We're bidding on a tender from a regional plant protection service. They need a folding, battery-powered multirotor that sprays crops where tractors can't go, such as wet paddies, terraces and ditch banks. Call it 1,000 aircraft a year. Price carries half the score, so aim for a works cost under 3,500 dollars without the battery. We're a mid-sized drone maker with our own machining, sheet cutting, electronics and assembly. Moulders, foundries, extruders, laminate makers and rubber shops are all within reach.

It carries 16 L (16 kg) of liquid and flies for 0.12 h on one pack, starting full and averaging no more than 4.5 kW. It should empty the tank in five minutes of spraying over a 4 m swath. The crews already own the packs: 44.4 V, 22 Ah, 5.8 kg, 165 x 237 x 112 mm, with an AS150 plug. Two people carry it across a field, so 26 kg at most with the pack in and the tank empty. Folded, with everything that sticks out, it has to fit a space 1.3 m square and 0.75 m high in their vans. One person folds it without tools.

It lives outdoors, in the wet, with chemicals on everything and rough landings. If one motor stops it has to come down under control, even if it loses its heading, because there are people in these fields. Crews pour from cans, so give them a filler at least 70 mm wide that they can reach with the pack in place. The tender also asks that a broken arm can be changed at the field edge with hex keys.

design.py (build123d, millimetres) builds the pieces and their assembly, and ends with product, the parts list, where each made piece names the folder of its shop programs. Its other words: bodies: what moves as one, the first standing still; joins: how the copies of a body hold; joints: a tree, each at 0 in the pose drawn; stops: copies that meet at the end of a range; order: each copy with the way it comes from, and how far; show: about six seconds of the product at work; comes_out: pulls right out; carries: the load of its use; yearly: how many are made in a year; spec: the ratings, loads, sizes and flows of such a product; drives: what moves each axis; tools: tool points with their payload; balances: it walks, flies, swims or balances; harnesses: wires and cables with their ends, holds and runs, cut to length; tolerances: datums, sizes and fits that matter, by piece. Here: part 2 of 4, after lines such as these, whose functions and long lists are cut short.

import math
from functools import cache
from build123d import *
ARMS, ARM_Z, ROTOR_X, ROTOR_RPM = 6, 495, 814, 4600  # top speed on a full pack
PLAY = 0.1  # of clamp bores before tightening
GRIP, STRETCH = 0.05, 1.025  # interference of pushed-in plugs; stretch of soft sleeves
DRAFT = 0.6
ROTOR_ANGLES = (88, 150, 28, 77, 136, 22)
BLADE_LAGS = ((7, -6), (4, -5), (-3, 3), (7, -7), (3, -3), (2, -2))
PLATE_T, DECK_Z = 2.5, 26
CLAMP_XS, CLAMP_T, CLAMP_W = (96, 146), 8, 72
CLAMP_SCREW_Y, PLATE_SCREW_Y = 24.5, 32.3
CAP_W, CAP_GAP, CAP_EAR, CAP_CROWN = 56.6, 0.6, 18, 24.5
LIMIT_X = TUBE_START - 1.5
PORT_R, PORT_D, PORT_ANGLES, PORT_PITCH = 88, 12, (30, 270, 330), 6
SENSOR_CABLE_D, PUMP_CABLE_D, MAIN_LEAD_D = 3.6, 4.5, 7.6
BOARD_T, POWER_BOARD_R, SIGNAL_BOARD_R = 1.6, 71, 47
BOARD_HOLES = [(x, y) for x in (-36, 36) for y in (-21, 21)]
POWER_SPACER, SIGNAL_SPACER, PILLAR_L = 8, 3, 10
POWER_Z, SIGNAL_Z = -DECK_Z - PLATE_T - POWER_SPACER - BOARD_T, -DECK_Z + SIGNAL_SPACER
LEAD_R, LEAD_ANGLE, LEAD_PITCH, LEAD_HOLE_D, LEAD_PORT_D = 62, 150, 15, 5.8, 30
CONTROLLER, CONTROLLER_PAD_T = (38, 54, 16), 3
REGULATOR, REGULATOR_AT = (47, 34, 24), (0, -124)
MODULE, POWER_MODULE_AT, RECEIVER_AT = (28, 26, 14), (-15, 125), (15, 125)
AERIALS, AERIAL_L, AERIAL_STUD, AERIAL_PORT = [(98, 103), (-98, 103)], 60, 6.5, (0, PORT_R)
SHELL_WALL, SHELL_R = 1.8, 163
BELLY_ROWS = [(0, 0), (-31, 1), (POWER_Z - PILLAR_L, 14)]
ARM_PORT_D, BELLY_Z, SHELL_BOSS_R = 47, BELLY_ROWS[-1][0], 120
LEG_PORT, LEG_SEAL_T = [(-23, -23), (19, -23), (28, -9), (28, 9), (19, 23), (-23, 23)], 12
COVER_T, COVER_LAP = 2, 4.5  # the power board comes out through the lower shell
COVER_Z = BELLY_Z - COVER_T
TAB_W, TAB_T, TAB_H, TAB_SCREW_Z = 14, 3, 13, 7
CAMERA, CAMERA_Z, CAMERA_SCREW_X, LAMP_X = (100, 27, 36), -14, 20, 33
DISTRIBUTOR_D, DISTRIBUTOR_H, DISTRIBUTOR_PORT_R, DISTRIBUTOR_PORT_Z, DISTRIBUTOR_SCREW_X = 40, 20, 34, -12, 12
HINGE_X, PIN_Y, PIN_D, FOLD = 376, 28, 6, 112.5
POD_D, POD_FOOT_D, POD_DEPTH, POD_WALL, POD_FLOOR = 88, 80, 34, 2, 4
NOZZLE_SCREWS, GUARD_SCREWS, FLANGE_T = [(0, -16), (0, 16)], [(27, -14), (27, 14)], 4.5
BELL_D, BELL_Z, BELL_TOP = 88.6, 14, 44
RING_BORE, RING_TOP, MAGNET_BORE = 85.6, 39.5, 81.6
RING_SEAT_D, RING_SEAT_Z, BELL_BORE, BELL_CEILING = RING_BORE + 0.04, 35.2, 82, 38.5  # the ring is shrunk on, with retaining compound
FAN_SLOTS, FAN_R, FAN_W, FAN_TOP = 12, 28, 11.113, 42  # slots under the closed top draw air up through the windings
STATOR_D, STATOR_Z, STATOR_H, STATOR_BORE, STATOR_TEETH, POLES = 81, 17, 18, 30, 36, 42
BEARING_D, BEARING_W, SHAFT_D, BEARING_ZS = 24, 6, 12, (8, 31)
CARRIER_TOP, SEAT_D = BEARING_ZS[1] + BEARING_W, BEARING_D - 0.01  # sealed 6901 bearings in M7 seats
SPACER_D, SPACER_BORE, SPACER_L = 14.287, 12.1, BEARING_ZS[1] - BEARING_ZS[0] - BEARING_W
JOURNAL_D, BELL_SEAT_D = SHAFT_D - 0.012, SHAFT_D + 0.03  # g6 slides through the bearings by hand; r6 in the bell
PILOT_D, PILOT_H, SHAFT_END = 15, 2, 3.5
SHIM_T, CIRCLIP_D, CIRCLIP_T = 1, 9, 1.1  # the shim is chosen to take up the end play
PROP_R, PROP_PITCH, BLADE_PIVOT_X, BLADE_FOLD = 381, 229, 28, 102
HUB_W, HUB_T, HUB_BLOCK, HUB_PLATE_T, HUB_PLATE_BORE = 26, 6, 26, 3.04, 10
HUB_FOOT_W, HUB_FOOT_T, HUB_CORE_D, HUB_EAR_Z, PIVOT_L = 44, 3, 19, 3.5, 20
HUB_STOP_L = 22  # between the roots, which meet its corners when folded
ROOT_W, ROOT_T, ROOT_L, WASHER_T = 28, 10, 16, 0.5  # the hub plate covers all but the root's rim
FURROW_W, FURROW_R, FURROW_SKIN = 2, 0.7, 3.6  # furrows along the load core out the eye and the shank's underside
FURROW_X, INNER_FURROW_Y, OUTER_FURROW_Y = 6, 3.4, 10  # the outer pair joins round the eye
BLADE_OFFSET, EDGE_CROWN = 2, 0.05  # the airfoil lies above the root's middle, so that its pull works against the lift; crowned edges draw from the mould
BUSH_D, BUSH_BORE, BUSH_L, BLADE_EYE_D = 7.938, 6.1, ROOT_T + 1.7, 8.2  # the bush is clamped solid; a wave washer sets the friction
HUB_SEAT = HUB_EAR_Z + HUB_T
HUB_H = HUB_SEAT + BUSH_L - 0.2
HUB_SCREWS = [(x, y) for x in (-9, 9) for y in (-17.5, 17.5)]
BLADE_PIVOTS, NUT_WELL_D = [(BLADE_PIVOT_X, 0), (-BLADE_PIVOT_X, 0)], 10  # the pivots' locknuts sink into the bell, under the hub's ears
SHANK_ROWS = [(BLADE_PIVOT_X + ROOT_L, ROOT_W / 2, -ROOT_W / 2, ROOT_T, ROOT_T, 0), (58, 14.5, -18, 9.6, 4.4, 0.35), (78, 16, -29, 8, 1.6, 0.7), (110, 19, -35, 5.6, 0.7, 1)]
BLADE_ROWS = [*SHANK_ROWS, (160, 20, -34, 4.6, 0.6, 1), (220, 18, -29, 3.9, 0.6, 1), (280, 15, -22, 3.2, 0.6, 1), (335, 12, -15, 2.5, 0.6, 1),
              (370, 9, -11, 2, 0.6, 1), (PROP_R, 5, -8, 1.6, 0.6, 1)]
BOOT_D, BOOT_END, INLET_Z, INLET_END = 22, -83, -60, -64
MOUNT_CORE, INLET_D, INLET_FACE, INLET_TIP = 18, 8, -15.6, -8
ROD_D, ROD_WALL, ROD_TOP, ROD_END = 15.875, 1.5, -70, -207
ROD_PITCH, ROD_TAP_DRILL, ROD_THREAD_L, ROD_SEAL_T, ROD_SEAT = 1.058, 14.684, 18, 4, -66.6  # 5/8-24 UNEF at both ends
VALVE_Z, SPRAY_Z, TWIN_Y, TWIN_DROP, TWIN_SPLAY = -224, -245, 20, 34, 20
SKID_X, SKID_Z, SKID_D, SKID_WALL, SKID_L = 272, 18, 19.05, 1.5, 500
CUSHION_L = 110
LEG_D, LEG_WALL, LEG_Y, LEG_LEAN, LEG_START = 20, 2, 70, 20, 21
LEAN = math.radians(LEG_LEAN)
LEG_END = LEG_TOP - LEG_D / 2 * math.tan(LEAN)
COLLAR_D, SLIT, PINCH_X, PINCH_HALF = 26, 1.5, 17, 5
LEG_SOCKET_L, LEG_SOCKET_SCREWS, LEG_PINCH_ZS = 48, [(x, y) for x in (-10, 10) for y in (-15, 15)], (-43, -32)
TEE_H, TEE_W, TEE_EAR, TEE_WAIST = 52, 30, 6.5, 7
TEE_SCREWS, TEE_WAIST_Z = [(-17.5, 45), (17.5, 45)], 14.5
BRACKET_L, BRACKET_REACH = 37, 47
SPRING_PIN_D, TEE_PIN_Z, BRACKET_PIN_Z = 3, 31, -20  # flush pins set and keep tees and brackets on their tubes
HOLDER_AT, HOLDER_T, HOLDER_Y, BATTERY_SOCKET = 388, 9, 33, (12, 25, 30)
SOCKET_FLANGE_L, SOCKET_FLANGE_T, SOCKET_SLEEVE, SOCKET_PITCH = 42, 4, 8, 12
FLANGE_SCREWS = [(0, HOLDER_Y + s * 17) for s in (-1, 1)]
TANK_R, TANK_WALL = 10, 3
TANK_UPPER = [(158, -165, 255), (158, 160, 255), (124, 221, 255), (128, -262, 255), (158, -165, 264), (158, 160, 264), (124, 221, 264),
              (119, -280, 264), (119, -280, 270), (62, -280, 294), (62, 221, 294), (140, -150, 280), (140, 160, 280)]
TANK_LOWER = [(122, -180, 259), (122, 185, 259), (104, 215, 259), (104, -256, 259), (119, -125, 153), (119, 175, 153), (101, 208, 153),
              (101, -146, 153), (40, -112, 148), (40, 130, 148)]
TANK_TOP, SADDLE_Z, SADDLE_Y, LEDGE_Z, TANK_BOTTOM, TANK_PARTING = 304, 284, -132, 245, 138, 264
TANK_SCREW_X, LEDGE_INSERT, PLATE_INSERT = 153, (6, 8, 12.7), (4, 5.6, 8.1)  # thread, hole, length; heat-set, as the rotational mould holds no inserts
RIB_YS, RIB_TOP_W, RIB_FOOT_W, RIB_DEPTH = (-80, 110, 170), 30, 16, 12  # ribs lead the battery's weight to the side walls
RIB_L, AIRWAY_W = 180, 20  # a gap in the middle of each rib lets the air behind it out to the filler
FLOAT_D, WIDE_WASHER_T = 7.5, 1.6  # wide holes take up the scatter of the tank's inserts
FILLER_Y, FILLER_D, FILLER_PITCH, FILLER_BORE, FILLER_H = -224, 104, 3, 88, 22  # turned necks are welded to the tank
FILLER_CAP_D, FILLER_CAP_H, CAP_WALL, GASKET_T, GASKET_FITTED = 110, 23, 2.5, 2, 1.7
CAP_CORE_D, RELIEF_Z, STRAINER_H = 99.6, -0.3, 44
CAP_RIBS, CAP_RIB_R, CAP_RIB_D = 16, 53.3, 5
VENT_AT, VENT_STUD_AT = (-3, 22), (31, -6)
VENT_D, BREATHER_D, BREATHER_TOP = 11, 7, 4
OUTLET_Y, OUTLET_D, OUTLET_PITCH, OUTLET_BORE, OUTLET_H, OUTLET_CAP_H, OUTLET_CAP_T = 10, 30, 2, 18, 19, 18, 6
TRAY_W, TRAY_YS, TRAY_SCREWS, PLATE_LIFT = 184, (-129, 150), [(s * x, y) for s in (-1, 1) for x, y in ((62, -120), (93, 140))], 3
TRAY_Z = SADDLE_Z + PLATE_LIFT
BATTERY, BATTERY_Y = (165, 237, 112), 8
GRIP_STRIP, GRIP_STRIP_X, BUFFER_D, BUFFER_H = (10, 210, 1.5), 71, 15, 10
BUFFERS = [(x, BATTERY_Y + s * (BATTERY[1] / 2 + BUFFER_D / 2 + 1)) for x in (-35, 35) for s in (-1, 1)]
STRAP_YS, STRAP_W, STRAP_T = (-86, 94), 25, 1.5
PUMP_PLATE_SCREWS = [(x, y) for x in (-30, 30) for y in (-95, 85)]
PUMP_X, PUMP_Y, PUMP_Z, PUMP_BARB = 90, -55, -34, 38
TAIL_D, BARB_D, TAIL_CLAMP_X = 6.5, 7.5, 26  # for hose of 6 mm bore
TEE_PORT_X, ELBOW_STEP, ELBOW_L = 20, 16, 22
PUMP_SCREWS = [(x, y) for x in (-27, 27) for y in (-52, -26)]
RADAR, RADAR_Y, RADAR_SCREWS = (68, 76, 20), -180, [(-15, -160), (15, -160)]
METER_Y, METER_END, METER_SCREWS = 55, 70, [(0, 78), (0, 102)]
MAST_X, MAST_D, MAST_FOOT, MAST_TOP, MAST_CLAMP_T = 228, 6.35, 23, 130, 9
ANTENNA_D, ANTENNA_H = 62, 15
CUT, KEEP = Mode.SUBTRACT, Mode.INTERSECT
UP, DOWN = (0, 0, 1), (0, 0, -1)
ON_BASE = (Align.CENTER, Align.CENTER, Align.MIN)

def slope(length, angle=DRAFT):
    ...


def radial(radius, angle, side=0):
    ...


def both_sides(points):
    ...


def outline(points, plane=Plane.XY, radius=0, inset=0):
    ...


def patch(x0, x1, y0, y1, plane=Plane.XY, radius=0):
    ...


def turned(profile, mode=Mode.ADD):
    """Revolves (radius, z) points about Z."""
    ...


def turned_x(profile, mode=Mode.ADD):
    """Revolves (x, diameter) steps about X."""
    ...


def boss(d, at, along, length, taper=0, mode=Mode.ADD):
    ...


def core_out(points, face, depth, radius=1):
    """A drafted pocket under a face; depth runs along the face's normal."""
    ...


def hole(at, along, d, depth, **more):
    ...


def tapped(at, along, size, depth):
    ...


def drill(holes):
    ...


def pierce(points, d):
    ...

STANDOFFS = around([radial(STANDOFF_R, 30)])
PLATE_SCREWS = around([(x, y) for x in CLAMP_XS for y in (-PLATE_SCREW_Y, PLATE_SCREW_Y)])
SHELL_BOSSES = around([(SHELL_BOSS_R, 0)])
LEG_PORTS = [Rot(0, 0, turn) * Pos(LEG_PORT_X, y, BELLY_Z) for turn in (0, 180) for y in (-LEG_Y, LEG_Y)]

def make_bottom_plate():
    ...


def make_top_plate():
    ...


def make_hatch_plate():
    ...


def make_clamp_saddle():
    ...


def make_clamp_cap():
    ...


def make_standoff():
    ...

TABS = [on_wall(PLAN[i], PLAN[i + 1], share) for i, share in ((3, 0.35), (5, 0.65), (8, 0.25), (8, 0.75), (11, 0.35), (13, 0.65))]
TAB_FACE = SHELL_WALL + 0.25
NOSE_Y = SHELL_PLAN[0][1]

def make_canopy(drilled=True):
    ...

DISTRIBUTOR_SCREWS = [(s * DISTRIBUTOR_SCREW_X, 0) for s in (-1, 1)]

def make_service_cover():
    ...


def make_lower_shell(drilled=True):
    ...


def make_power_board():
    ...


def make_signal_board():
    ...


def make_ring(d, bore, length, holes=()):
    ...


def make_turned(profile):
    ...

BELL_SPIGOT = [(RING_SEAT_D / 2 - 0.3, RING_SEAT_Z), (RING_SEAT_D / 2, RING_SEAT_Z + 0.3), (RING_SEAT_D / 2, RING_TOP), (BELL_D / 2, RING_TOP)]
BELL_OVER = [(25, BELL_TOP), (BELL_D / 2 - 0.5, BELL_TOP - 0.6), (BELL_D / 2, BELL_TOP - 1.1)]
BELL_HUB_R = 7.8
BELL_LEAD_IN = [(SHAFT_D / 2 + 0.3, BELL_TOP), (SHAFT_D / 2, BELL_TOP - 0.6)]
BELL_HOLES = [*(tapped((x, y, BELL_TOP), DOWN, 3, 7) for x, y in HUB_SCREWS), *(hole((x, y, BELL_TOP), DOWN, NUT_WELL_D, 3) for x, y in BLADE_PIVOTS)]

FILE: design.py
def make_rotor_bell():
    with BuildPart() as bell:
        turned([*BELL_LEAD_IN, (SHAFT_D / 2, CARRIER_TOP), (BELL_HUB_R, CARRIER_TOP), (BELL_HUB_R, BELL_CEILING), (BELL_BORE / 2, BELL_CEILING), (BELL_BORE / 2, RING_SEAT_Z),
                *BELL_SPIGOT, *BELL_OVER[::-1]])
        with BuildSketch(Plane.XY.offset(FAN_TOP)):
            with PolarLocations(FAN_R + 15, FAN_SLOTS):
                SlotCenterToCenter(30, FAN_W)
        extrude(amount=-10, mode=CUT)
        drill(BELL_HOLES)
    return bell.part


def make_bearing_spacer():
    return make_ring(SPACER_D, SPACER_BORE, SPACER_L)


def make_rotor_ring():
    return make_ring(BELL_D, RING_BORE, RING_TOP - BELL_Z)


GROOVE_TOP = BEARING_ZS[0] - SHIM_T
GROOVE_BOTTOM = GROOVE_TOP - CIRCLIP_T - 0.05
SHAFT = [(SHAFT_D / 2 - 0.5, SHAFT_END), (JOURNAL_D / 2, SHAFT_END + 0.5), (JOURNAL_D / 2, CARRIER_TOP), (BELL_SEAT_D / 2, CARRIER_TOP + 0.5), (BELL_SEAT_D / 2, BELL_TOP),
         (PILOT_D / 2 - 0.02, BELL_TOP), (PILOT_D / 2 - 0.02, BELL_TOP + PILOT_H - 0.4), (PILOT_D / 2 - 0.42, BELL_TOP + PILOT_H)]


def make_rotor_shaft():
    with BuildPart() as shaft:
        turned([(0, SHAFT_END), *SHAFT, (0, BELL_TOP + PILOT_H)])
        revolve(patch(CIRCLIP_D / 2, SHAFT_D, GROOVE_BOTTOM, GROOVE_TOP, Plane.XZ), Axis.Z, mode=CUT)
    return shaft.part


HUB_PLATE_HOLES = [hole((x, y, HUB_PLATE_T), DOWN, BUSH_BORE, HUB_PLATE_T + 3) for x, y in BLADE_PIVOTS]


def make_propeller_hub():
    with BuildPart() as hub:
        with BuildSketch():
            RectangleRounded(HUB_BLOCK, HUB_FOOT_W, 4)
        extrude(amount=HUB_FOOT_T)
        Box(HUB_BLOCK, HUB_W, HUB_SEAT, align=ON_BASE)
        with BuildSketch(Plane.XY.offset(HUB_EAR_Z)):
            SlotCenterToCenter(2 * BLADE_PIVOT_X, HUB_W)
        extrude(amount=HUB_T)
        with BuildSketch():
            RectangleRounded(HUB_STOP_L, HUB_W, 2)
        extrude(amount=HUB_H)
        for points, d in (([(0, 0)], PILOT_D), (HUB_SCREWS, 3.4), (BLADE_PIVOTS, PIN_D)):
            with Locations(*points):
                Hole(d / 2)
        boss(HUB_CORE_D, (0, 0, HUB_FOOT_T + 1), UP, HUB_H, mode=CUT)
    return hub.part


def make_hub_plate():
    with BuildPart() as plate:
        with BuildSketch():
            SlotCenterToCenter(2 * BLADE_PIVOT_X, HUB_W)
            pierce([(0, 0)], HUB_PLATE_BORE)
        extrude(amount=HUB_PLATE_T)
        drill(HUB_PLATE_HOLES)
    return plate.part


def make_pivot_bush():
    return make_ring(BUSH_D, BUSH_BORE, BUSH_L)


def airfoil(row, hand):
    """Upper and lower curve of a blade section, each from the leading to the trailing edge."""
    radius, lead, trail, thick, edge, share = row
    rise, chord = share * PROP_PITCH / (2 * math.pi * radius), lead - trail - 2 * EDGE_CROWN * edge
    curves = []
    for side in (1, -1):
        points = []
        for f in (0, 0.04, 0.14, 0.32, 0.55, 0.8, 1):
            y = lead - EDGE_CROWN * edge - f * chord
            half = edge / 2 + (thick - edge) / 2 * 2.6 * math.sqrt(f) * (1 - f)
            points.append(Vector(radius - BLADE_PIVOT_X, hand * y, y * rise + share * (BLADE_OFFSET + 0.14 * chord * f * (1 - f)) + side * half))
        curves.append(Edge.make_spline(points, parameters=[0, 1, 2, 3, 4, 5, 6]))
    return curves


def crowned(top, bottom):
    """The arc that closes a blade section at one edge."""
    return Edge.make_three_point_arc(top, (top + bottom) / 2 + Vector(0, math.copysign(EDGE_CROWN * (top.Z - bottom.Z), top.Y), 0), bottom)


def blade_section(upper, lower):
    return Face(Wire([upper, crowned(upper @ 1, lower @ 1), lower, crowned(upper @ 0, lower @ 0)]))


def blade_heights(row, hand, y):
    """Where the upper and the lower curve of a section pass y."""
    return [curve.intersect(Plane.XZ.offset(-y))[0].Z for curve in airfoil(row, hand)]


def furrow_section(x, y, floor):
    """Rounded at its floor, and open downward with 1 degree of draft."""
    corners = [(FURROW_W / 2 - slope(z + ROOT_T / 2, 1), z) for z in (-ROOT_T, floor)]
    return outline(both_sides(corners), Plane((x, y, 0), (0, 1, 0), (1, 0, 0)), FURROW_R).face()


def shank_furrow(y, hand):
    """Follows the blade's back, and runs out of its underside where the shank ends."""
    floors = [*(blade_heights(row, hand, y)[0] - FURROW_SKIN for row in SHANK_ROWS[:-1]), blade_heights(SHANK_ROWS[-1], hand, y)[1] - 0.2]
    sections = [furrow_section(row[0] - BLADE_PIVOT_X, y, floor) for row, floor in zip(SHANK_ROWS, floors)]
    extrude(sections[0], ROOT_L - FURROW_X, (-1, 0, 0), mode=CUT)
    loft(sections, mode=CUT)


def eye_furrow(face, end):
    """Runs round the eye, beside a web in the root's middle; the floors of its two legs slope to end."""
    floor = -FURROW_SKIN / 2
    revolve(face * furrow_section(0, OUTER_FURROW_Y, floor), Axis.Z.located(face), 180, mode=CUT)
    for y in (-OUTER_FURROW_Y, OUTER_FURROW_Y):
        loft([face * furrow_section(0, y, floor), face * furrow_section(FURROW_X, y, end)], ruled=True, mode=CUT)


def make_blade(hand):
    flat, floor = ROOT_W / 2 - EDGE_CROWN * ROOT_T, ROOT_T / 2 - FURROW_SKIN
    root = blade_section(*(Edge.make_line((0, flat, z), (0, -flat, z)) for z in (ROOT_T / 2, -ROOT_T / 2)))
    with BuildPart() as blade:
        revolve(root.split(Plane.XZ, Keep.BOTTOM), Axis.Z, 180)
        extrude(root, ROOT_L, (1, 0, 0))
        loft([blade_section(*airfoil(row, hand)) for row in BLADE_ROWS])
        eye_furrow(Rot(0, 0, 0), floor)
        eye_furrow(Rot(180, 0, 0), -ROOT_T / 2 - 0.2)  # it runs out of the upper face, so that water is flung off
        for y in (-OUTER_FURROW_Y, -INNER_FURROW_Y, INNER_FURROW_Y, OUTER_FURROW_Y):
            shank_furrow(y, hand)
        for y in (-INNER_FURROW_Y, INNER_FURROW_Y):
            revolve(furrow_section(FURROW_X, y, floor).split(Plane.XZ.offset(-y), Keep.BOTTOM), Axis((FURROW_X, y, 0), UP), 180, mode=CUT)
        Hole(BLADE_EYE_D / 2, ROOT_T)
    return blade.part


def make_blade_ccw():
    return make_blade(1)


def make_blade_cw():
    return make_blade(-1)


NOZZLE_MOUNT_HOLES = [hole((0, 0, BOOT_END), UP, ROD_TAP_DRILL, ROD_SEAT - BOOT_END, tap=ROD_D, tap_depth=ROD_SEAT - BOOT_END - 1.7, pitch=ROD_PITCH),
                      hole((INLET_FACE, 0, INLET_Z), (1, 0, 0), INLET_D - 1, 16, tap=INLET_D, tap_depth=13, pitch=1)]


def inlet_core(mode):
    boss(5.5, (-5, 0, INLET_Z), (-1, 0, 0), 40, -DRAFT, mode)


def make_nozzle_mount(drilled=True):
    top, under = -POD_DEPTH, Plane((0, 0, -POD_DEPTH), (1, 0, 0), DOWN)
    with BuildPart() as mount:
        with BuildSketch(under):
            SlotOverall(44, BOOT_D + 4, rotation=90)
        extrude(amount=FLANGE_T, taper=2)
        boss(BOOT_D + 1, (0, 0, top), DOWN, top - BOOT_END, DRAFT)
        extrude(patch(-BOOT_D / 2 - 5, 0, -7, 7, under, 1.5), top - INLET_Z + 7, taper=1)
        boss(16, (0, 0, top), DOWN, MOUNT_CORE, 2, CUT)
        core_out([(-13.6, -4.5), (-9.4, -4.5), (-9.4, 4.5), (-13.6, 4.5)], under, MOUNT_CORE + 2)
        inlet_core(CUT)
        turned([(0, INLET_Z + 5), (6, INLET_Z + 5), (6.2, ROD_SEAT), (7.1, ROD_SEAT), (7.1 + slope(ROD_SEAT - BOOT_END), BOOT_END), (0, BOOT_END)], CUT)
        drill([hole((x, y, top), DOWN, 3.4, FLANGE_T) for x, y in NOZZLE_SCREWS] + NOZZLE_MOUNT_HOLES * drilled)
    return mount.part


def make_nozzle_rod():
    return make_ring(ROD_D, ROD_D - 2 * ROD_WALL, ROD_TOP - ROD_END)


# ---- Undercarriage

def cross_hole(z, angle, d, size=SPRING_PIN_D):
    """Through both walls of a tube or collar that stands along Z."""
    return hole((*radial(d / 2, angle), z), (*radial(-1, angle), 0), size, d + 1.5)


BRACKET_AT = (LEDGE_Z - SKID_Z) / math.cos(LEAN)
LEG_L, LEG_CHAMFER = LEG_END - LEG_START, 0.8
LEG_HOLES = [cross_hole(z - LEG_START, angle, LEG_D, SPRING_PIN_D + 0.1) for z, angle in ((TEE_PIN_Z, 0), (BRACKET_AT + BRACKET_PIN_Z, 90))]
SKID_HOLES = [cross_hole(SKID_L / 2 + y, 0, SKID_D, SPRING_PIN_D + 0.1) for y in (-LEG_Y, LEG_Y)]


def make_leg():
    with BuildPart() as leg:
        add(make_ring(LEG_D, LEG_D - 2 * LEG_WALL, LEG_L))
        chamfer(leg.faces().sort_by(Axis.Z)[-1].outer_wire().edges(), LEG_CHAMFER)
        drill(LEG_HOLES)
    return leg.part


def make_skid_tube():
    return make_ring(SKID_D, SKID_D - 2 * SKID_WALL, SKID_L, SKID_HOLES)


def make_skid_cushion():
    return make_ring(2 * SKID_Z, SKID_D / STRETCH, CUSHION_L)


def pinch_holes(at, along):
    """Clearance in the near lug of a slit collar and a thread in the far one; at lies in the slit."""
    at, way = Vector(at), Vector(along)
    return [hole(at - way * PINCH_HALF, along, 3.4, PINCH_HALF - 0.4), tapped(at + way * (SLIT / 2), along, 3, PINCH_HALF + 0.5)]


def slit_collar():
    extrude(patch(0, 30, -SLIT / 2, SLIT / 2), 100, both=True, mode=CUT)


def leg_socket_section():
    with BuildSketch() as section:
        Circle(COLLAR_D / 2)
        for y in (-15, 15):
            add(patch(-17, 12.5, y - 3.5, y + 3.5, radius=2))
        add(patch(-7, 7, -15, 15))
        add(patch(0, PINCH_X + 4, -PINCH_HALF, PINCH_HALF, radius=1))
        Circle((LEG_D + PLAY) / 2, mode=CUT)
    return section.sketch


LEVEL = Plane((0, 0, 0), (math.cos(LEAN), 0, -math.sin(LEAN)), (math.sin(LEAN), 0, math.cos(LEAN)))  # the horizontal, in a leg's frame
LEG_SOCKET_HOLES = [*(tapped(LEVEL.from_local_coords(p), -LEVEL.z_dir, 3, 9) for p in LEG_SOCKET_SCREWS), *(h for z in LEG_PINCH_ZS for h in pinch_holes((PINCH_X, 0, z), (0, 1, 0)))]


def make_leg_socket():
    with BuildPart() as socket:
        extrude(leg_socket_section(), LEG_SOCKET_L, both=True)
        split(bisect_by=LEVEL, keep=Keep.BOTTOM)
        slit_collar()
        drill(LEG_SOCKET_HOLES)
    return socket.part


def make_leg_seal():
    """Stretched over the leg socket, and bedded in sealant in the lower shell's opening."""
    with BuildPart() as seal:
        with BuildSketch():
            add(outline(LEG_PORT, radius=5))
            with GridLocations(COLLAR_D / math.cos(LEAN) - COLLAR_D + 1, 0, 2, 1):  # longer along the lean
                add(Face(leg_socket_section().face().outer_wire().offset_2d(-0.6)), mode=CUT)
        extrude(amount=LEG_SEAL_T)
    return seal.part


def tank_bracket_section():
    with BuildSketch() as section:
        Circle(COLLAR_D / 2)
        add(patch(-BRACKET_REACH - 5, 0, -6, 6, radius=2))
        add(patch(0, PINCH_X + 4, -PINCH_HALF, PINCH_HALF, radius=1))
        add(patch(-26, -14, -3.5, 3.5, radius=2), mode=CUT)
        Circle((LEG_D + PLAY) / 2, mode=CUT)
    return section.sketch


BRACKET_H = BRACKET_L * math.cos(LEAN)
BRACKET_PINCH_ZS = (-33, -16)
BRACKET_HOLES = [hole(LEVEL.from_local_coords((TANK_SCREW_X - SKID_X + BRACKET_AT * math.sin(LEAN), 0)), -LEVEL.z_dir, 7, BRACKET_H + 1),
                 *(h for z in BRACKET_PINCH_ZS for h in pinch_holes((PINCH_X, 0, z), (0, 1, 0))), cross_hole(BRACKET_PIN_Z, 90, COLLAR_D)]


def make_tank_bracket():
    with BuildPart() as bracket:
        extrude(tank_bracket_section(), 2 * BRACKET_L, both=True)
        split(bisect_by=LEVEL, keep=Keep.BOTTOM)
        split(bisect_by=LEVEL.offset(-BRACKET_H))
        slit_collar()
        drill(BRACKET_HOLES)
    return bracket.part


def tee_room(top, mode):
    """The leg's bore, the bevel at its mouth and the slit."""
    boss(LEG_D - 0.8, (0, 0, LEG_START), UP, top - LEG_START, -0.52, mode)
    boss(LEG_D + 1.6, (0, 0, top), DOWN, 1.5, 45, mode)
    extrude(outline([(-0.6, 0), (0.6, 0), (0.6 + slope(top, 0.52), top), (-0.6 - slope(top, 0.52), top)], Plane.XZ), 24, both=True, mode=mode)


TEE_BORE, TEE_HOLES = LEG_D + 0.04, [cross_hole(0, 0, COLLAR_D), cross_hole(TEE_PIN_Z, 0, COLLAR_D + 1)]


def make_skid_tee(machined=True):
    with BuildPart() as tee:
        revolve(outline([(0, -TEE_W / 2), (COLLAR_D / 2 - 3, -TEE_W / 2), (COLLAR_D / 2, 1 - TEE_W / 2), (COLLAR_D / 2, TEE_W / 2 - 1), (COLLAR_D / 2 - 3, TEE_W / 2), (0, TEE_W / 2)]), Axis.Y)
        turned([(0, LEG_START - 3), (TEE_WAIST - 1, LEG_START - 3), (COLLAR_D / 2 + 0.5, LEG_START - 1), (COLLAR_D / 2 + 0.5, TEE_H), (0, TEE_H)])
        extrude(patch(-12, 12, 0, LEG_START + 2, Plane.YZ), TEE_WAIST, both=True, taper=2)
        extrude(patch(-22, 22, TEE_H - 13, TEE_H - 1, Plane.YZ, 3), TEE_EAR, both=True, taper=2)
        tee_room(TEE_H, CUT)
        for s in (-1, 1):
            boss(SKID_D + 0.04, (0, 0, 0), (0, s, 0), TEE_W, -0.52, CUT)
            for y, z in [*TEE_SCREWS, (0, TEE_WAIST_Z)]:
                boss(3.3, (0, y, z), (s, 0, 0), TEE_WAIST, -DRAFT, CUT)
            for y in (-7.5, 7.5):
                boss(4, (s * 3, y, TEE_WAIST_Z + 0.5), (s, 0, 0), TEE_WAIST - 3, -2, CUT)
        if machined:
            boss(TEE_BORE, (0, 0, LEG_START), UP, TEE_H, mode=CUT)
            drill(TEE_HOLES)
    return tee.part


HOLDER_HOLES = [hole((PINCH_X + 1, -PINCH_HALF, HOLDER_T / 2), (0, 1, 0), 3.4, 2 * PINCH_HALF + 1)]


def make_socket_holder():
    w, l, _ = BATTERY_SOCKET
    with BuildPart() as holder:
        with BuildSketch() as section:
            Circle(COLLAR_D / 2)
            add(patch(-w / 2 - 3, w / 2 + 3, 0, HOLDER_Y + SOCKET_FLANGE_L / 2 + 1, radius=5))
            add(patch(0, PINCH_X + 5, -PINCH_HALF, PINCH_HALF, radius=1))
            fillet([v for v in section.vertices() if abs(math.hypot(v.X, v.Y) - COLLAR_D / 2) < 0.01], 1.3)
            Circle((LEG_D + PLAY) / 2, mode=CUT)
            add(patch(0, 30, -1.3, 1.3), mode=CUT)
            with Locations((0, HOLDER_Y)):
                RectangleRounded(w + PLAY, l + PLAY, 3, mode=CUT)
            pierce(FLANGE_SCREWS, 3.4)
        extrude(amount=HOLDER_T)
        drill(HOLDER_HOLES)
    return holder.part


# ---- Tank

TANK_SCREWS = [(sx * TANK_SCREW_X, sy * LEG_Y) for sx in (1, -1) for sy in (-sx, sx)]
INSERTS = [*(((x, y, LEDGE_Z), UP, LEDGE_INSERT) for x, y in TANK_SCREWS), *(((x, y, SADDLE_Z), DOWN, PLATE_INSERT) for x, y in TRAY_SCREWS),
           *(((x, y, TANK_BOTTOM), UP, PLATE_INSERT) for x, y in PUMP_PLATE_SCREWS)]


def pillow(corners, radius):
    with BuildPart() as body:
        ConvexPolyhedron(both_sides(corners))
        offset(amount=radius, kind=Kind.ARC)
    return body.part


def tank_saddle(wall):
    """The room over the roof that carries the battery, with the grooves of its ribs."""
    flank = math.degrees(math.atan((RIB_TOP_W - RIB_FOOT_W) / 2 / RIB_DEPTH))
    with BuildPart() as saddle:
        with BuildSketch(Plane.YZ):
            add(outline([(SADDLE_Y - 4, SADDLE_Z), (300, SADDLE_Z), (300, SADDLE_Z + 60), (SADDLE_Y - 44, SADDLE_Z + 60)], radius=6))
            if wall:
                offset(amount=wall)
        extrude(amount=RIB_L + AIRWAY_W, both=True)
        with BuildSketch(Plane.XY.offset(SADDLE_Z - wall)):
            with Locations(*((s * (RIB_L + AIRWAY_W) / 2, y) for s in (-1, 1) for y in RIB_YS)):
                SlotCenterToCenter(RIB_L - RIB_TOP_W, RIB_TOP_W + 2 * slope(wall, 45 - flank / 2))
        extrude(amount=-RIB_DEPTH, taper=flank)
        fillet(saddle.edges(Select.LAST).group_by(Axis.Z)[-1], 6 - wall)
        fillet(saddle.edges().group_by(Axis.Z)[0], 6 + wall)
    return saddle.part


@cache
def tank_body(wall=0):
    with BuildPart() as body:
        add(pillow(TANK_UPPER, TANK_R - wall))
        add(tank_saddle(wall), mode=CUT)
        add(pillow(TANK_LOWER, TANK_R - wall))
        if wall:
            fillet(body.edges(Select.NEW), wall)
        for at, way, (_, d, length) in INSERTS:
            with BuildPart(Plane(at, z_dir=way), mode=CUT) as pocket:
                Cylinder(d / 2 + wall, length + 1 + wall, align=ON_BASE)
                if wall:
                    fillet(pocket.edges().sort_by(Axis(at, way))[-1], wall)
    return body.part

TANK_HOLES = [hole((0, OUTLET_Y, TANK_BOTTOM), UP, OUTLET_BORE, 6)]


def make_tank():
    with BuildPart() as tank:
        add(tank_body())
        add(tank_body(TANK_WALL), mode=CUT)
        drill([hole((0, FILLER_Y, TANK_TOP), DOWN, FILLER_BORE, 6), *TANK_HOLES])
    return tank.part


def neck_outside(d, pitch, height):
    """The thread, the thread's relief and a welding flange, from the mouth down."""
    r, root = d / 2, d / 2 - 0.65 * pitch
    return [(root, height), (r, height - 0.65 * pitch), (r, 2 + 1.5 * pitch), (root, 2 + 1.5 * pitch), (root, 2), (r + 3, 2), (r + 3, 0)]


STRAINER_SEAT = FILLER_H - 1.5
FILLER_INSIDE = [(FILLER_BORE / 2, FILLER_H), (FILLER_BORE / 2, STRAINER_SEAT), (FILLER_BORE / 2 - 2, STRAINER_SEAT), (FILLER_BORE / 2 - 2, 0)]


def make_filler_neck():
    return make_turned(neck_outside(FILLER_D, FILLER_PITCH, FILLER_H) + FILLER_INSIDE[::-1])


def make_outlet_neck():
    return make_turned([*neck_outside(OUTLET_D, OUTLET_PITCH, OUTLET_H), (OUTLET_BORE / 2, 0), (OUTLET_BORE / 2, OUTLET_H)])


def make_strainer():
    r, depth = FILLER_BORE / 2, STRAINER_H
    with BuildPart() as strainer:
        turned([(r - 0.5, 0), (r - 0.5, 1.5), (r - 3.8, 1.5), (r - 7.5, 1.5 - depth), (0, 1.5 - depth), (0, -depth), (r - 6.1, -depth), (r - 2.4, 0)])
        with BuildSketch(Plane.XY.offset(-depth)):
            with PolarLocations(23, 24):
                SlotOverall(22, 1.2)
        extrude(amount=1.5, mode=CUT)
    return strainer.part


def make_filler_cap(threaded=True):
    """z = 0 is the face that presses on the gasket, which lies in the thread's relief, 1.6 deep behind the crests."""
    r, rim = FILLER_CAP_D / 2, CAP_WALL - FILLER_CAP_H
    with BuildPart() as cap:
        turned([(0, 0), (CAP_CORE_D / 2, 0), (CAP_CORE_D / 2 + slope(-rim), rim), (r, rim), (r - 1, CAP_WALL), (0, CAP_WALL)])
        fillet(cap.edges().sort_by(Axis.Z)[-1], 3)
        for k in range(CAP_RIBS):
            boss(CAP_RIB_D, (*radial(CAP_RIB_R, 360 / CAP_RIBS * k), rim), UP, -rim - 1, 2)
        if threaded:
            boss(FILLER_D, (0, 0, RELIEF_Z), DOWN, FILLER_CAP_H, mode=CUT)
        boss(VENT_D, (*VENT_AT, 0), UP, CAP_WALL, mode=CUT)
        boss(9, (*VENT_STUD_AT, CAP_WALL), UP, 2.5)
    return cap.part


def make_vent_plug():
    a, b = Vector(VENT_AT), Vector(VENT_STUD_AT)
    with BuildPart() as plug:
        with BuildSketch():
            SlotCenterPoint((a + b) / 2, b, 6)
            with Locations(a, b):
                Circle(9.5)
            pierce([b], 9 / STRETCH)
        extrude(amount=2)
        boss(15, (*VENT_AT, 2), UP, 4, 8)
        boss(VENT_D * STRETCH, (*VENT_AT, 0), DOWN, 2.8)
        boss(BREATHER_D - 0.3, (*VENT_AT, BREATHER_TOP), DOWN, 7, -DRAFT, CUT)
        boss(3, (*VENT_AT, BREATHER_TOP), UP, 2, mode=CUT)
    return plug.part


def make_filler_gasket():
    return make_ring(FILLER_D + GRIP, FILLER_BORE - 6, GASKET_T)


def make_outlet_gasket():
    return make_ring(OUTLET_D - 1, OUTLET_BORE, GASKET_T)


OUTLET_CAP_D, OUTLET_PORT_D, OUTLET_FLATS, OUTLET_FLATS_H = 40, 12, 36, 12


def make_outlet_cap():
    r, rim = OUTLET_CAP_D / 2, OUTLET_CAP_T - OUTLET_CAP_H
    with BuildPart() as cap:
        turned([(OUTLET_PORT_D / 2, 0), (OUTLET_D / 2, 0), (OUTLET_D / 2, rim), (r, rim), (r, OUTLET_CAP_T), (OUTLET_PORT_D / 2, OUTLET_CAP_T)])
        with BuildSketch(Plane.XY.offset(OUTLET_CAP_T)):
            Circle(OUTLET_CAP_D)
            RegularPolygon(OUTLET_FLATS / 2, 6, major_radius=False, mode=CUT)
        extrude(amount=-OUTLET_FLATS_H, mode=CUT)
    return cap.part


def make_battery_tray():
    half, (front, back) = TRAY_W / 2, TRAY_YS
    with BuildPart() as tray:
        with BuildSketch():
            add(outline(both_sides([(70, front), (half, front + 18), (half, back - 32), (half + 11, back - 21), (half + 11, back)]), radius=6))
            pierce(TRAY_SCREWS, FLOAT_D)
            pierce(BUFFERS, 4.5)
            for s in (-1, 1):
                with Locations(*((s * 38, y) for y in range(-80, 101, 20))):
                    SlotOverall(58, 7, rotation=s * 30, mode=CUT)
                with Locations(*((s * (BATTERY[0] + STRAP_T) / 2, y) for y in STRAP_YS)):
                    SlotOverall(STRAP_W + 5, 4, rotation=90, mode=CUT)
        extrude(amount=PLATE_T)
    return tray.part


PUMP_FEET = [(s * PUMP_X + x, PUMP_Y + y) for s in (1, -1) for x, y in PUMP_SCREWS]


def make_pump_plate():
    with BuildPart() as plate:
        with BuildSketch():
            add(outline(both_sides([(26, -172), (32, -118), (126, -118), (126, -70), (48, -50), (48, 96), (14, 114)]), radius=6))
            pierce(PUMP_PLATE_SCREWS, FLOAT_D)
            pierce(PUMP_FEET + RADAR_SCREWS + METER_SCREWS, 3.4)
            pierce([(0, OUTLET_Y), (0, PUMP_Y)], 44)
        extrude(amount=PLATE_T)
    return plate.part


# ---- Bought parts

def make_screw(d, length, button=False):
    """ISO 4762, or ISO 7380 with a button head."""
    with BuildPart() as screw:
        if button:
            r, high, key = {3: (2.85, 1.65, 2), 4: (3.8, 2.2, 2.5), 6: (5.25, 3.3, 4)}[d]
            turned([(0, -length), (d / 2, -length), (d / 2, 0), (r, 0), (0.9 * r, 0.4 * high), (0.45 * r, high), (0, high)])
        else:
            r, high, key = {3: (2.75, 3, 2.5), 4: (3.5, 4, 3), 6: (5, 6, 5)}[d]
            turned([(0, -length), (d / 2, -length), (d / 2, 0), (r, 0), (r, high), (0, high)])
        with BuildSketch(Plane.XY.offset(high)):
            RegularPolygon(key / 2, 6, major_radius=False)
        extrude(amount=-0.55 * high, mode=CUT)
    return screw.part


SHOULDER_THREAD_L = 9.5


def make_shoulder_screw(length):
    """ISO 7379, a 6 mm shoulder with an M5 end."""
    tip = -length - SHOULDER_THREAD_L
    with BuildPart() as screw:
        turned([(0, 4.5), (5, 4.5), (5, 0), (PIN_D / 2 - 0.02, 0), (PIN_D / 2 - 0.02, -length), (2.5, -length), (2.5, tip), (0, tip)])
        with BuildSketch(Plane.XY.offset(4.5)):
            RegularPolygon(1.5, 6, major_radius=False)
        extrude(amount=-2.5, mode=CUT)
    return screw.part


def make_spring_pin(d, length):
    """ISO 8750, coiled; its middle lies at the origin."""
    r, half = d / 2, length / 2
    return make_turned([(0.6 * r, -half), (r - 0.2, -half), (r, 0.6 - half), (r, half - 0.6), (r - 0.2, half), (0.6 * r, half)])


def make_breather():
    """A duckbill in a cartridge: it lets air in and no liquid out."""
    with BuildPart() as valve:
        boss(BREATHER_D, (0, 0, 0), DOWN, 8)
        extrude(outline(both_sides([(2, -8), (0.4, -13)]), Plane.XZ), 2.4, both=True)
        boss(4, (0, 0, 0), DOWN, 7, mode=CUT)
    return valve.part


def make_buffer():
    r = BUFFER_D / 2
    return make_turned([(0, 5), (2, 5), (2, 0), (r, 0), (r, BUFFER_H - 1), (r - 1, BUFFER_H), (0, BUFFER_H)])


def make_ear_clamp():
    """Drawn with the wall of the hose that it squeezes"""
    with BuildPart() as clamp:
        with BuildSketch(Plane.YZ):
            Circle(TAIL_D / 2 + 1.4)
            add(patch(-2, 2, -7.5, 0, radius=1))
            Circle(TAIL_D / 2, mode=CUT)
        extrude(amount=2.5, both=True)
    return clamp.part


def make_aerial():
    return make_turned([(0, AERIAL_STUD), (3, AERIAL_STUD), (3, 0), (5.5, 0), (5.5, -12), (4, -15), (3.5, 2 - AERIAL_L), (2, -AERIAL_L), (0, -AERIAL_L)])


SOCKET_TOP = HOLDER_T + 2
SOCKET_HOLES = [tapped((x, y, 0), DOWN, 3, SOCKET_FLANGE_T) for x, y in FLANGE_SCREWS]


def make_supply_socket():
    """The flange takes the push of plugging in; the solder cups lie inside the two sleeves."""
    with BuildPart() as socket:
        with Locations((0, HOLDER_Y, SOCKET_TOP - BATTERY_SOCKET[2])):
            add(make_case(BATTERY_SOCKET))
        with BuildSketch():
            with Locations((0, HOLDER_Y)):
                RectangleRounded(BATTERY_SOCKET[0] + 2, SOCKET_FLANGE_L, 5)
        extrude(amount=-SOCKET_FLANGE_T)
        for s in (-1, 1):
            boss(10, (0, HOLDER_Y + s * SOCKET_PITCH / 2, SOCKET_TOP), UP, SOCKET_SLEEVE)
        drill(SOCKET_HOLES)
    return socket.part


def make_tapping_screw():
    return make_turned([(0, -9.5), (0.3, -9.5), (1.45, -7.2), (1.45, 0), (2.75, 0), (2.75, 1.4), (1.8, 2.4), (0, 2.4)])


def make_nut(d, locking=True):
    """ISO 10511; M6 is the thin ISO 4035, without the insert."""
    flats, hexagon, high = {3: (5.5, 2.4, 4), 4: (7, 3.2, 5), 5: (8, 4.7, 6.2), 6: (10, 3.2, 3.2)}[d]
    with BuildPart() as nut:
        with BuildSketch():
            RegularPolygon(flats / 2, 6, major_radius=False)
        extrude(amount=hexagon)
        if locking:
            Cylinder(0.45 * flats, high, align=ON_BASE)
        Hole(d / 2)
    return nut.part


def make_pillar():
    with BuildPart() as pillar:
        with BuildSketch():
            RegularPolygon(2.75, 6, major_radius=False)
            pierce([(0, 0)], 3)
        extrude(amount=PILLAR_L)
    return pillar.part


def make_circlip():
    """DIN 6799."""
    with BuildPart() as clip:
        with BuildSketch():
            Circle(9.25)
            Circle(CIRCLIP_D / 2, mode=CUT)
            add(patch(0, 10, -3.8, 3.8), mode=CUT)
        extrude(amount=CIRCLIP_T)
    return clip.part


def make_insert(d, hole_d, length):
    """Drawn at the size of its hole, without the knurl that melts into it"""
    return make_turned([(d / 2, 0), (hole_d / 2, 0), (hole_d / 2, -length), (d / 2, -length)])


def make_grommet(hole_d, wall, bore, places=(0,)):
    """Closes round each cable; places lie along Y."""
    r = hole_d / 2
    with BuildPart() as grommet:
        turned([(0, -1.2), (r + 1, -1.2), (r + 1, 0), (r, 0), (r, wall), (r + 1, wall), (r, wall + 1.2), (0, wall + 1.2)])
        with Locations(*((0, y) for y in places)):
            Hole(bore / 2)
    return grommet.part


def make_skid_plug():
    r = SKID_D / 2
    return make_turned([(0, 3), (r - 1, 3), (r, 2), (r, 0), (r - SKID_WALL + GRIP / 2, 0), (r - SKID_WALL + GRIP / 2, -10), (r - 3, -11), (r - 3, 0), (0, 0)])


def make_case(size, radius=3, holes=()):
    with BuildPart() as case:
        with BuildSketch():
            RectangleRounded(size[0], size[1], radius)
        extrude(amount=size[2])
        if size[2] > 5:
            chamfer(case.edges().group_by(Axis.Z)[-1], 0.8)
        drill(holes)
    return case.part


def make_stator():
    with BuildPart() as stator:
        with BuildSketch(Plane.XY.offset(STATOR_Z)):
            Circle(STATOR_D / 2)
            Circle(STATOR_BORE / 2, mode=CUT)
            pierce([radial(22, 60 * k + 30) for k in range(6)], 9)
            with PolarLocations(STATOR_D / 2, STATOR_TEETH, 180 / STATOR_TEETH):
                Rectangle(2, 1.6, mode=CUT)
        extrude(amount=STATOR_H)
        with BuildSketch(Plane.XY.offset(STATOR_Z - 2.5)):
            with PolarLocations(34.5, STATOR_TEETH):
                Rectangle(9, 4.8)
        extrude(amount=STATOR_H + 5)
    return stator.part


def make_magnet_ring():
    with BuildPart() as magnets:
        with BuildSketch(Plane.XY.offset(STATOR_Z)):
            Circle(RING_BORE / 2 - 0.03)
            Circle(MAGNET_BORE / 2, mode=CUT)
            with PolarLocations(MAGNET_BORE / 2, POLES):
                Rectangle(2.4, 1, mode=CUT)
        extrude(amount=STATOR_H)
    return magnets.part


def make_regulator():
    with BuildPart() as regulator:
        add(make_case(REGULATOR, 1.5))
        with BuildSketch():
            RectangleRounded(66, 14, 4)
            with Locations((-31, 0), (31, 0)):
                SlotOverall(11, 3.4, mode=CUT)
        extrude(amount=2)
    return regulator.part


CAMERA_HOLES = [tapped((s * CAMERA_SCREW_X, 0, CAMERA_Z), (0, -1, 0), 3, 8) for s in (-1, 1)]


def make_camera():
    wide, deep, high = CAMERA
    with BuildPart() as camera:
        extrude(patch(-wide / 2, wide / 2, CAMERA_Z - high / 2, CAMERA_Z + high / 2, Plane.XZ, 14), deep)
        fillet(camera.edges().group_by(Axis.Y)[0], 3)
        boss(20, (0, -deep, CAMERA_Z - 2), (0, -1, 0), 6, 10)
        boss(12, (0, -deep - 6, CAMERA_Z - 2), (0, 1, 0), 2, 30, CUT)
        for s in (-1, 1):
            boss(18, (s * LAMP_X, -deep, CAMERA_Z - 2), (0, 1, 0), 2, mode=CUT)
        drill(CAMERA_HOLES)
    return camera.part


def make_antenna():
    r = ANTENNA_D / 2
    with BuildPart() as antenna:
        turned([(0, 0), (MAST_D / 2 + 0.03, 0), (MAST_D / 2 + 0.03, -8), (6, -8), (8, 0), (r - 4, 0), (r, 4), (r, ANTENNA_H - 6), (r - 3, ANTENNA_H - 3), (r - 9, ANTENNA_H - 2),
                (r - 10, ANTENNA_H), (0, ANTENNA_H)])
    return antenna.part


def make_battery():
    wide, long, high = BATTERY
    with BuildPart() as battery:
        extrude(patch(-wide / 2, wide / 2, 0, high, Plane.XZ, 6), long / 2, both=True)
        chamfer(battery.edges().group_by(Axis.Y)[0] + battery.edges().group_by(Axis.Y)[-1], 3)
        for s in (-1, 1):
            with BuildSketch(Plane.XZ.offset(s * long / 2)):
                with Locations((0, high / 2)):
                    with GridLocations(27, 24, 5, 4):
                        Rectangle(24, 21)
            extrude(amount=-s * 2, mode=CUT)
        extrude(patch(-56, 56, -long, long, Plane.XY.offset(high - 2)), 2, mode=CUT)
        back = long / 2
        with BuildSketch(Plane.XY.offset(high / 2)):  # handle
            add(outline(both_sides([(76, back - 10), (72, back + 12), (40, back + 26)]), radius=10))
            add(outline(both_sides([(73, back - 12), (69.5, back + 10), (39.5, back + 23)]), radius=8), mode=CUT)
        extrude(amount=10, both=True)
        extrude(patch(-40, 40, high - 35, high - 9, Plane.XZ.offset(2 - back), 4), -3)  # charge gauge
        for x, d in ((22, 13), (6, 4), (-4, 4), (-14, 4), (-24, 4)):
            boss(d, (x, back + 1, high - 22), (0, 1, 0), 0.6)
    return battery.part


def make_battery_strap():
    half, top = BATTERY[0] / 2, BATTERY[2]
    with BuildPart() as strap:
        for grow, mode in ((STRAP_T, Mode.ADD), (0, CUT)):
            with BuildSketch(Plane.XZ) as loop:
                add(patch(-half - grow, half + grow, -GRIP_STRIP[2] - PLATE_T - grow, top + grow))
                fillet(loop.vertices().group_by(Axis.Y)[-1], 6 + grow)
            extrude(amount=STRAP_W / 2, both=True, mode=mode)
    return strap.part


PUMP_HOLES = [tapped((x, y, 0), DOWN, 3, 7) for x, y in PUMP_SCREWS]


def make_pump():
    """It draws at -X and delivers at +X."""
    with BuildPart() as pump:
        extrude(patch(-33, 33, -58, -20, radius=5), -7)
        boss(42, (0, -20, -27), (0, -1, 0), 60)
        boss(14, (0, -80, -27), (0, -1, 0), 3)
        extrude(patch(-22, 22, -50, -4, Plane.XZ.offset(20), 9), -34)
        for x, z in ((-17, -10), (17, -10), (-17, -32), (17, -32), (0, -45)):
            boss(5.5, (x, 14, z), (0, 1, 0), 2)
        extrude(patch(-13, 13, -24, -12, Plane.XZ.offset(-14), 5), -3)
        for s in (-1, 1):
            boss(9, (s * 7, 14, PUMP_Z), (0, 1, 0), 3)
            boss(TAIL_D, (s * 22, 0, PUMP_Z), (s, 0, 0), PUMP_BARB - 22)
            boss(BARB_D, (s * (PUMP_BARB - 8), 0, PUMP_Z), (s, 0, 0), 6, 4)
            boss(4.5, (s * PUMP_BARB, 0, PUMP_Z), (-s, 0, 0), 25, mode=CUT)
        drill(PUMP_HOLES)
    return pump.part


ELBOW_DROP = PLATE_LIFT + PLATE_T - PUMP_Z - OUTLET_H - GASKET_FITTED - OUTLET_CAP_T


def make_outlet_elbow():
    """Two banjos on one stem: the upper one points forward, the lower one to the left."""
    with BuildPart() as elbow:
        boss(OUTLET_PORT_D, (0, 0, 0), UP, ELBOW_DROP + OUTLET_CAP_T)
        with BuildSketch(Plane.XY.offset(ELBOW_DROP)):
            RegularPolygon(8.5, 6, major_radius=False)
        extrude(amount=-4)
        boss(16, (0, 0, 8), DOWN, ELBOW_STEP + 16)
        for d, mode in ((14, Mode.ADD), (6, CUT)):
            boss(d, (0, 0, 0), (0, -1, 0), ELBOW_L, mode=mode)
            boss(d, (0, 0, -ELBOW_STEP), (-1, 0, 0), ELBOW_L, mode=mode)
        boss(8, (0, 0, -ELBOW_STEP - 4), UP, 50, mode=CUT)
    return elbow.part


METER_HOLES = [tapped((x, y, 0), DOWN, 3, 7) for x, y in METER_SCREWS]


def make_flow_meter():
    with BuildPart() as meter:
        extrude(patch(-14, 14, METER_Y + 16, METER_Y + 54, radius=5), PUMP_Z - 13)
        for d, mode in ((14, Mode.ADD), (6, CUT)):
            boss(d, (-TEE_PORT_X, METER_Y, PUMP_Z), (1, 0, 0), 2 * TEE_PORT_X, mode=mode)
            boss(d - 0.5, (0, METER_Y, PUMP_Z), (0, 1, 0), METER_END, mode=mode)
        drill(METER_HOLES)
    return meter.part


DISTRIBUTOR_HOLES = [tapped((x, y, 0), DOWN, 3, 5) for x, y in DISTRIBUTOR_SCREWS]
RADAR_HOLES = [tapped((x, RADAR_Y - y, 0), UP, 3, 7) for x, y in RADAR_SCREWS]


def make_distributor():
    with BuildPart() as block:
        boss(DISTRIBUTOR_D, (0, 0, 0), DOWN, DISTRIBUTOR_H)
        for angle, d in [*((60 * k, 11) for k in range(ARMS)), (90, 13)]:
            boss(d, (*radial(16, angle), DISTRIBUTOR_PORT_Z), (*radial(1, angle), 0), DISTRIBUTOR_PORT_R - 16)
        boss(26, (0, 0, DISTRIBUTOR_PORT_Z - 3.2), UP, 6.4, mode=CUT)
        for angle, d in [*((60 * k, 4) for k in range(ARMS)), (90, 6)]:
            boss(d, (*radial(11, angle), DISTRIBUTOR_PORT_Z), (*radial(1, angle), 0), DISTRIBUTOR_PORT_R, mode=CUT)
        drill(DISTRIBUTOR_HOLES)
    return block.part


def make_inlet_union():
    with BuildPart() as union:
        turned_x([(INLET_END, 12), (INLET_END + 11, 12), (INLET_END + 12, 9), (INLET_END + 20, 9), (INLET_END + 21, 12), (INLET_END + 32, 12), (INLET_END + 32, 9),
                  (INLET_FACE, 9), (INLET_FACE, INLET_D), (INLET_TIP, INLET_D)])
        with BuildSketch(Plane.YZ.offset(INLET_FACE)):
            RegularPolygon(5.5, 6, major_radius=False)
        extrude(amount=-5)
        boss(4, (INLET_END, 0, 0), (1, 0, 0), -INLET_END, mode=CUT)
    return union.part


SINGLE_HEAD = [Pos(0, 0, SPRAY_Z)]
TWIN_HEADS = [Pos(0, s * TWIN_Y, SPRAY_Z - TWIN_DROP) * Rot(s * TWIN_SPLAY, 0, 0) for s in (-1, 1)]


def make_nozzle_body(heads):
    with BuildPart() as body:
        turned([(0, ROD_END + 15), (10, ROD_END + 15), (10, ROD_END - 2), (8.5, ROD_END - 4), (8.5, SPRAY_Z + 2), (0, SPRAY_Z + 2)])
        for d, start, length in ((18, 0, 14), (29, 13, 12), (16, 25, 13)):
            boss(d, (-start, 0, VALVE_Z), (-1, 0, 0), length)
        for k in range(8):
            y, z = radial(14, 45 * k + 22.5)
            boss(4, (-14, y, VALVE_Z + z), (-1, 0, 0), 10)
        fork = Vector(0, 0, SPRAY_Z + 9)
        for head in heads:
            place = Plane(head)
            back = place.from_local_coords((0, 0, 5))
            boss(12, fork, back - fork, (back - fork).length)
            boss(21, place.origin, place.z_dir, 10)
            boss(15, place.origin, -place.z_dir, 8)
        for head in heads:
            place = Plane(head)
            back = place.from_local_coords((0, 0, 5))
            boss(4, fork, back - fork, (back - fork).length, mode=CUT)
            boss(6, back + place.z_dir * 2, -place.z_dir, 16, mode=CUT)
        boss(7, fork - Vector(0, 0, 2), UP, 40, mode=CUT)
        boss(ROD_D, (0, 0, ROD_END), UP, 15, mode=CUT)
    return body.part


def make_nozzle_cap():
    with BuildPart() as cap:
        turned([(0, 0), (14.5, 0), (14.5, -11), (11, -15), (6, -15), (4, -22), (0, -22)])
        extrude(patch(-2.5, 2.5, -18, 18, radius=2), -12)
        boss(15, (0, 0, 0), DOWN, 8, mode=CUT)
        boss(1.5, (0, 0, 0), DOWN, 22, mode=CUT)
        extrude(outline([(-1.2, -22), (1.2, -22), (0, -19.5)], Plane.XZ), 6, both=True, mode=CUT)
    return cap.part


# ---- Places

def facing(at, way=UP):
    return Location(Plane(at, z_dir=way))


def each(frames, *places):
    return [frame * place for frame in frames for place in places]


def spots(points, z, way=UP):
    return [facing((x, y, z), way) for x, y in points]


def along(x):
    """On the arm's axis at x, with Z outward and Y up."""
    return Location(Plane((x, 0, 0), (0, 1, 0), (1, 0, 0)))


def copies(piece, frames, *places):
    return [Part(piece.wrapped.Moved(place.wrapped)) for place in (each(frames, *places) if places else frames)]


FLOOR, CENTRE = [Pos()], [Pos(0, 0, ARM_Z)]
ARM_FRAMES = each(CENTRE, *(Rot(0, 0, 60 * k) for k in range(ARMS)))
HINGES, PODS = each(ARM_FRAMES, Pos(HINGE_X, 0, 0)), each(ARM_FRAMES, Pos(ROTOR_X, 0, 0))
SIDE_PODS, CORNER_PODS = PODS[::3], [pod for k, pod in enumerate(PODS) if k % 3]
ROTORS = [Pos(pod.position) * Rot(0, 0, angle) for pod, angle in zip(PODS, ROTOR_ANGLES)]
BLADE_Z = BELL_TOP + HUB_SEAT + WASHER_T + ROOT_T / 2
BLADES = [[rotor * Rot(0, 0, 180 * i) * Pos(BLADE_PIVOT_X, 0, BLADE_Z) * Rot(0, 0, lag) for i, lag in enumerate(lags)] for rotor, lags in zip(ROTORS, BLADE_LAGS)]
HUB_TOP = BELL_TOP + HUB_SEAT + BUSH_L + HUB_PLATE_T
SKIDS = [Rot(0, 0, turn) * Pos(SKID_X, 0, SKID_Z) for turn in (0, 180)]
LEGS = each(SKIDS, *(Pos(0, y, 0) * Rot(0, -LEG_LEAN, 0) for y in (-LEG_Y, LEG_Y)))
HOLDER = [LEGS[2] * Pos(0, 0, HOLDER_AT)]
NOSE = each(CENTRE, Pos(0, NOSE_Y, 0) * Rot(math.degrees(math.atan(-BELLY_ROWS[1][1] / BELLY_ROWS[1][0])), 0, 0))
MAST_CLAMP = each(CENTRE, along(MAST_X - MAST_CLAMP_T / 2))
FILLER, OUTLET = [Pos(0, FILLER_Y, TANK_TOP)], [Pos(0, OUTLET_Y, TANK_BOTTOM) * Rot(180, 0, 0)]
UNDER_TANK = [Pos(0, 0, TANK_BOTTOM - PLATE_LIFT - PLATE_T)]
TOP_Z, UNDER_Z, TRAY_TOP = DECK_Z + PLATE_T, -DECK_Z - PLATE_T, TRAY_Z + PLATE_T
BATTERY_Z, CAP_TOP = TRAY_TOP + GRIP_STRIP[2], FILLER_H + GASKET_FITTED + CAP_WALL
METER_PORT, PUMP_PORT, SENSOR_PORT = each(CENTRE, *(Rot(0, 0, angle) * Pos(PORT_R, 0, BELLY_Z) for angle in PORT_ANGLES))
MAIN_PORT = CENTRE[0] * Rot(0, 0, LEAD_ANGLE) * Pos(LEAD_R, 0, COVER_Z)
PORT_PAIR, LEAD_PAIR = (-PORT_PITCH / 2, PORT_PITCH / 2), (-LEAD_PITCH / 2, LEAD_PITCH / 2)

if __name__ == "__main__":
    m3x8, m3x10, m3x20, m3x8_button = make_screw(3, 8), make_screw(3, 10), make_screw(3, 20), make_screw(3, 8, True)
    m3_locknut, m4_locknut, m5_locknut, nozzle_cap = make_nut(3), make_nut(4), make_nut(5), make_nozzle_cap()
    leg_pin, tee_screws = make_spring_pin(SPRING_PIN_D, COLLAR_D), [*((TEE_EAR, y, z) for y, z in TEE_SCREWS), (TEE_WAIST, 0, TEE_WAIST_Z)]
    clamps = [along(x - CLAMP_T / 2) for x in CLAMP_XS]
    assembly = Compound(children=[
        *copies(make_bottom_plate(), CENTRE, Pos(0, 0, UNDER_Z)),  # Bottom plate
        *copies(make_top_plate(), CENTRE, Pos(0, 0, DECK_Z)),  # Top plate
        *copies(make_hatch_plate(), CENTRE, Pos(0, 0, DECK_Z)),  # Hatch plate
        *copies(make_clamp_saddle(), ARM_FRAMES, *clamps),  # Clamp saddle
        *copies(make_clamp_cap(), ARM_FRAMES, *clamps),  # Clamp cap
        *copies(make_screw(3, 25), ARM_FRAMES, *spots([(x, s * CLAMP_SCREW_Y) for x in CLAMP_XS for s in (-1, 1)], CAP_EAR)),  # Clamp screw
        *copies(m3x10, ARM_FRAMES, Pos(CLAMP_XS[0], 0, CAP_CROWN)),  # Retaining screw
        *copies(make_screw(3, 12), ARM_FRAMES, facing((LIMIT_X, 0, UNDER_Z), DOWN)),  # Limit screw
        *copies(m3_locknut, ARM_FRAMES, Pos(LIMIT_X, 0, -DECK_Z)),  # Limit nut
        *copies(m3x8, CENTRE, *spots(PLATE_SCREWS, TOP_Z)),  # Top plate screw
        *copies(m3x8, CENTRE, *spots(PLATE_SCREWS + STANDOFFS, UNDER_Z, DOWN)),  # Bottom plate screw
        *copies(make_standoff(), CENTRE, *spots(STANDOFFS, -DECK_Z)),  # Standoff
        *copies(m3x10, CENTRE, *spots(STANDOFFS, TOP_Z)),  # Hatch screw
        *copies(make_power_board(), CENTRE, Pos(0, 0, POWER_Z)),  # Power board
        *copies(make_signal_board(), CENTRE, Pos(0, 0, SIGNAL_Z)),  # Signal board
        *copies(make_ring(6, 3.2, POWER_SPACER), CENTRE, *spots(BOARD_HOLES, POWER_Z + BOARD_T)),  # Long spacer
        *copies(make_ring(6, 3.2, SIGNAL_SPACER), CENTRE, *spots(BOARD_HOLES, -DECK_Z)),  # Short spacer
        *copies(m3x20, CENTRE, *spots(BOARD_HOLES, SIGNAL_Z + BOARD_T)),  # Board screw
        *copies(make_pillar(), CENTRE, *spots(BOARD_HOLES, POWER_Z, DOWN)),  # Board pillar
        *copies(make_case((*CONTROLLER[:2], CONTROLLER_PAD_T)), CENTRE, Pos(0, 0, SIGNAL_Z + BOARD_T)),  # Damping pad
        *copies(make_case(CONTROLLER), CENTRE, Pos(0, 0, SIGNAL_Z + BOARD_T + CONTROLLER_PAD_T)),  # Flight controller
        *copies(make_case(MODULE), CENTRE, Pos(*POWER_MODULE_AT, -DECK_Z)),  # Power module
        *copies(make_case(MODULE), CENTRE, Pos(*RECEIVER_AT, -DECK_Z)),  # Receiver
        *copies(make_regulator(), CENTRE, Pos(*REGULATOR_AT, -DECK_Z)),  # Pump regulator
        *copies(make_lower_shell(), CENTRE),  # Lower shell
        *copies(make_tapping_screw(), CENTRE, *spots(SHELL_BOSSES, -DECK_Z)),  # Shell screw
        *copies(make_grommet(PORT_D + 4, SHELL_WALL, SENSOR_CABLE_D, PORT_PAIR), [SENSOR_PORT]),  # Cable grommet
        *copies(make_grommet(PORT_D + 4, SHELL_WALL, PUMP_CABLE_D, PORT_PAIR), [PUMP_PORT]),  # Pump grommet
        *copies(make_grommet(PORT_D + 4, SHELL_WALL, SENSOR_CABLE_D, PORT_PAIR[:1]), [METER_PORT]),  # Meter grommet
        *copies(make_aerial(), CENTRE, *spots(AERIALS, BELLY_Z)),  # Aerial
        *copies(make_nut(6, False), CENTRE, *spots(AERIALS, BELLY_Z + SHELL_WALL)),  # Aerial nut
        *copies(make_leg_seal(), CENTRE, *LEG_PORTS),  # Leg seal
        *copies(make_service_cover(), CENTRE, Pos(0, 0, COVER_Z)),  # Service cover
        *copies(make_screw(3, 6, True), CENTRE, *spots(BOARD_HOLES, COVER_Z, DOWN)),  # Cover screw
        *copies(make_grommet(LEAD_PORT_D, COVER_T, MAIN_LEAD_D, LEAD_PAIR), [MAIN_PORT]),  # Lead grommet
        *copies(make_canopy(), CENTRE),  # Canopy
        *copies(make_insert(3, 4, TAB_T), CENTRE, *(Location(tab) * Pos(0, TAB_SCREW_Z, -TAB_FACE) for tab in TABS)),  # Tab insert
        *copies(m3x8_button, CENTRE, *(Location(tab) * Pos(0, TAB_SCREW_Z, -0.15) for tab in TABS)),  # Canopy screw
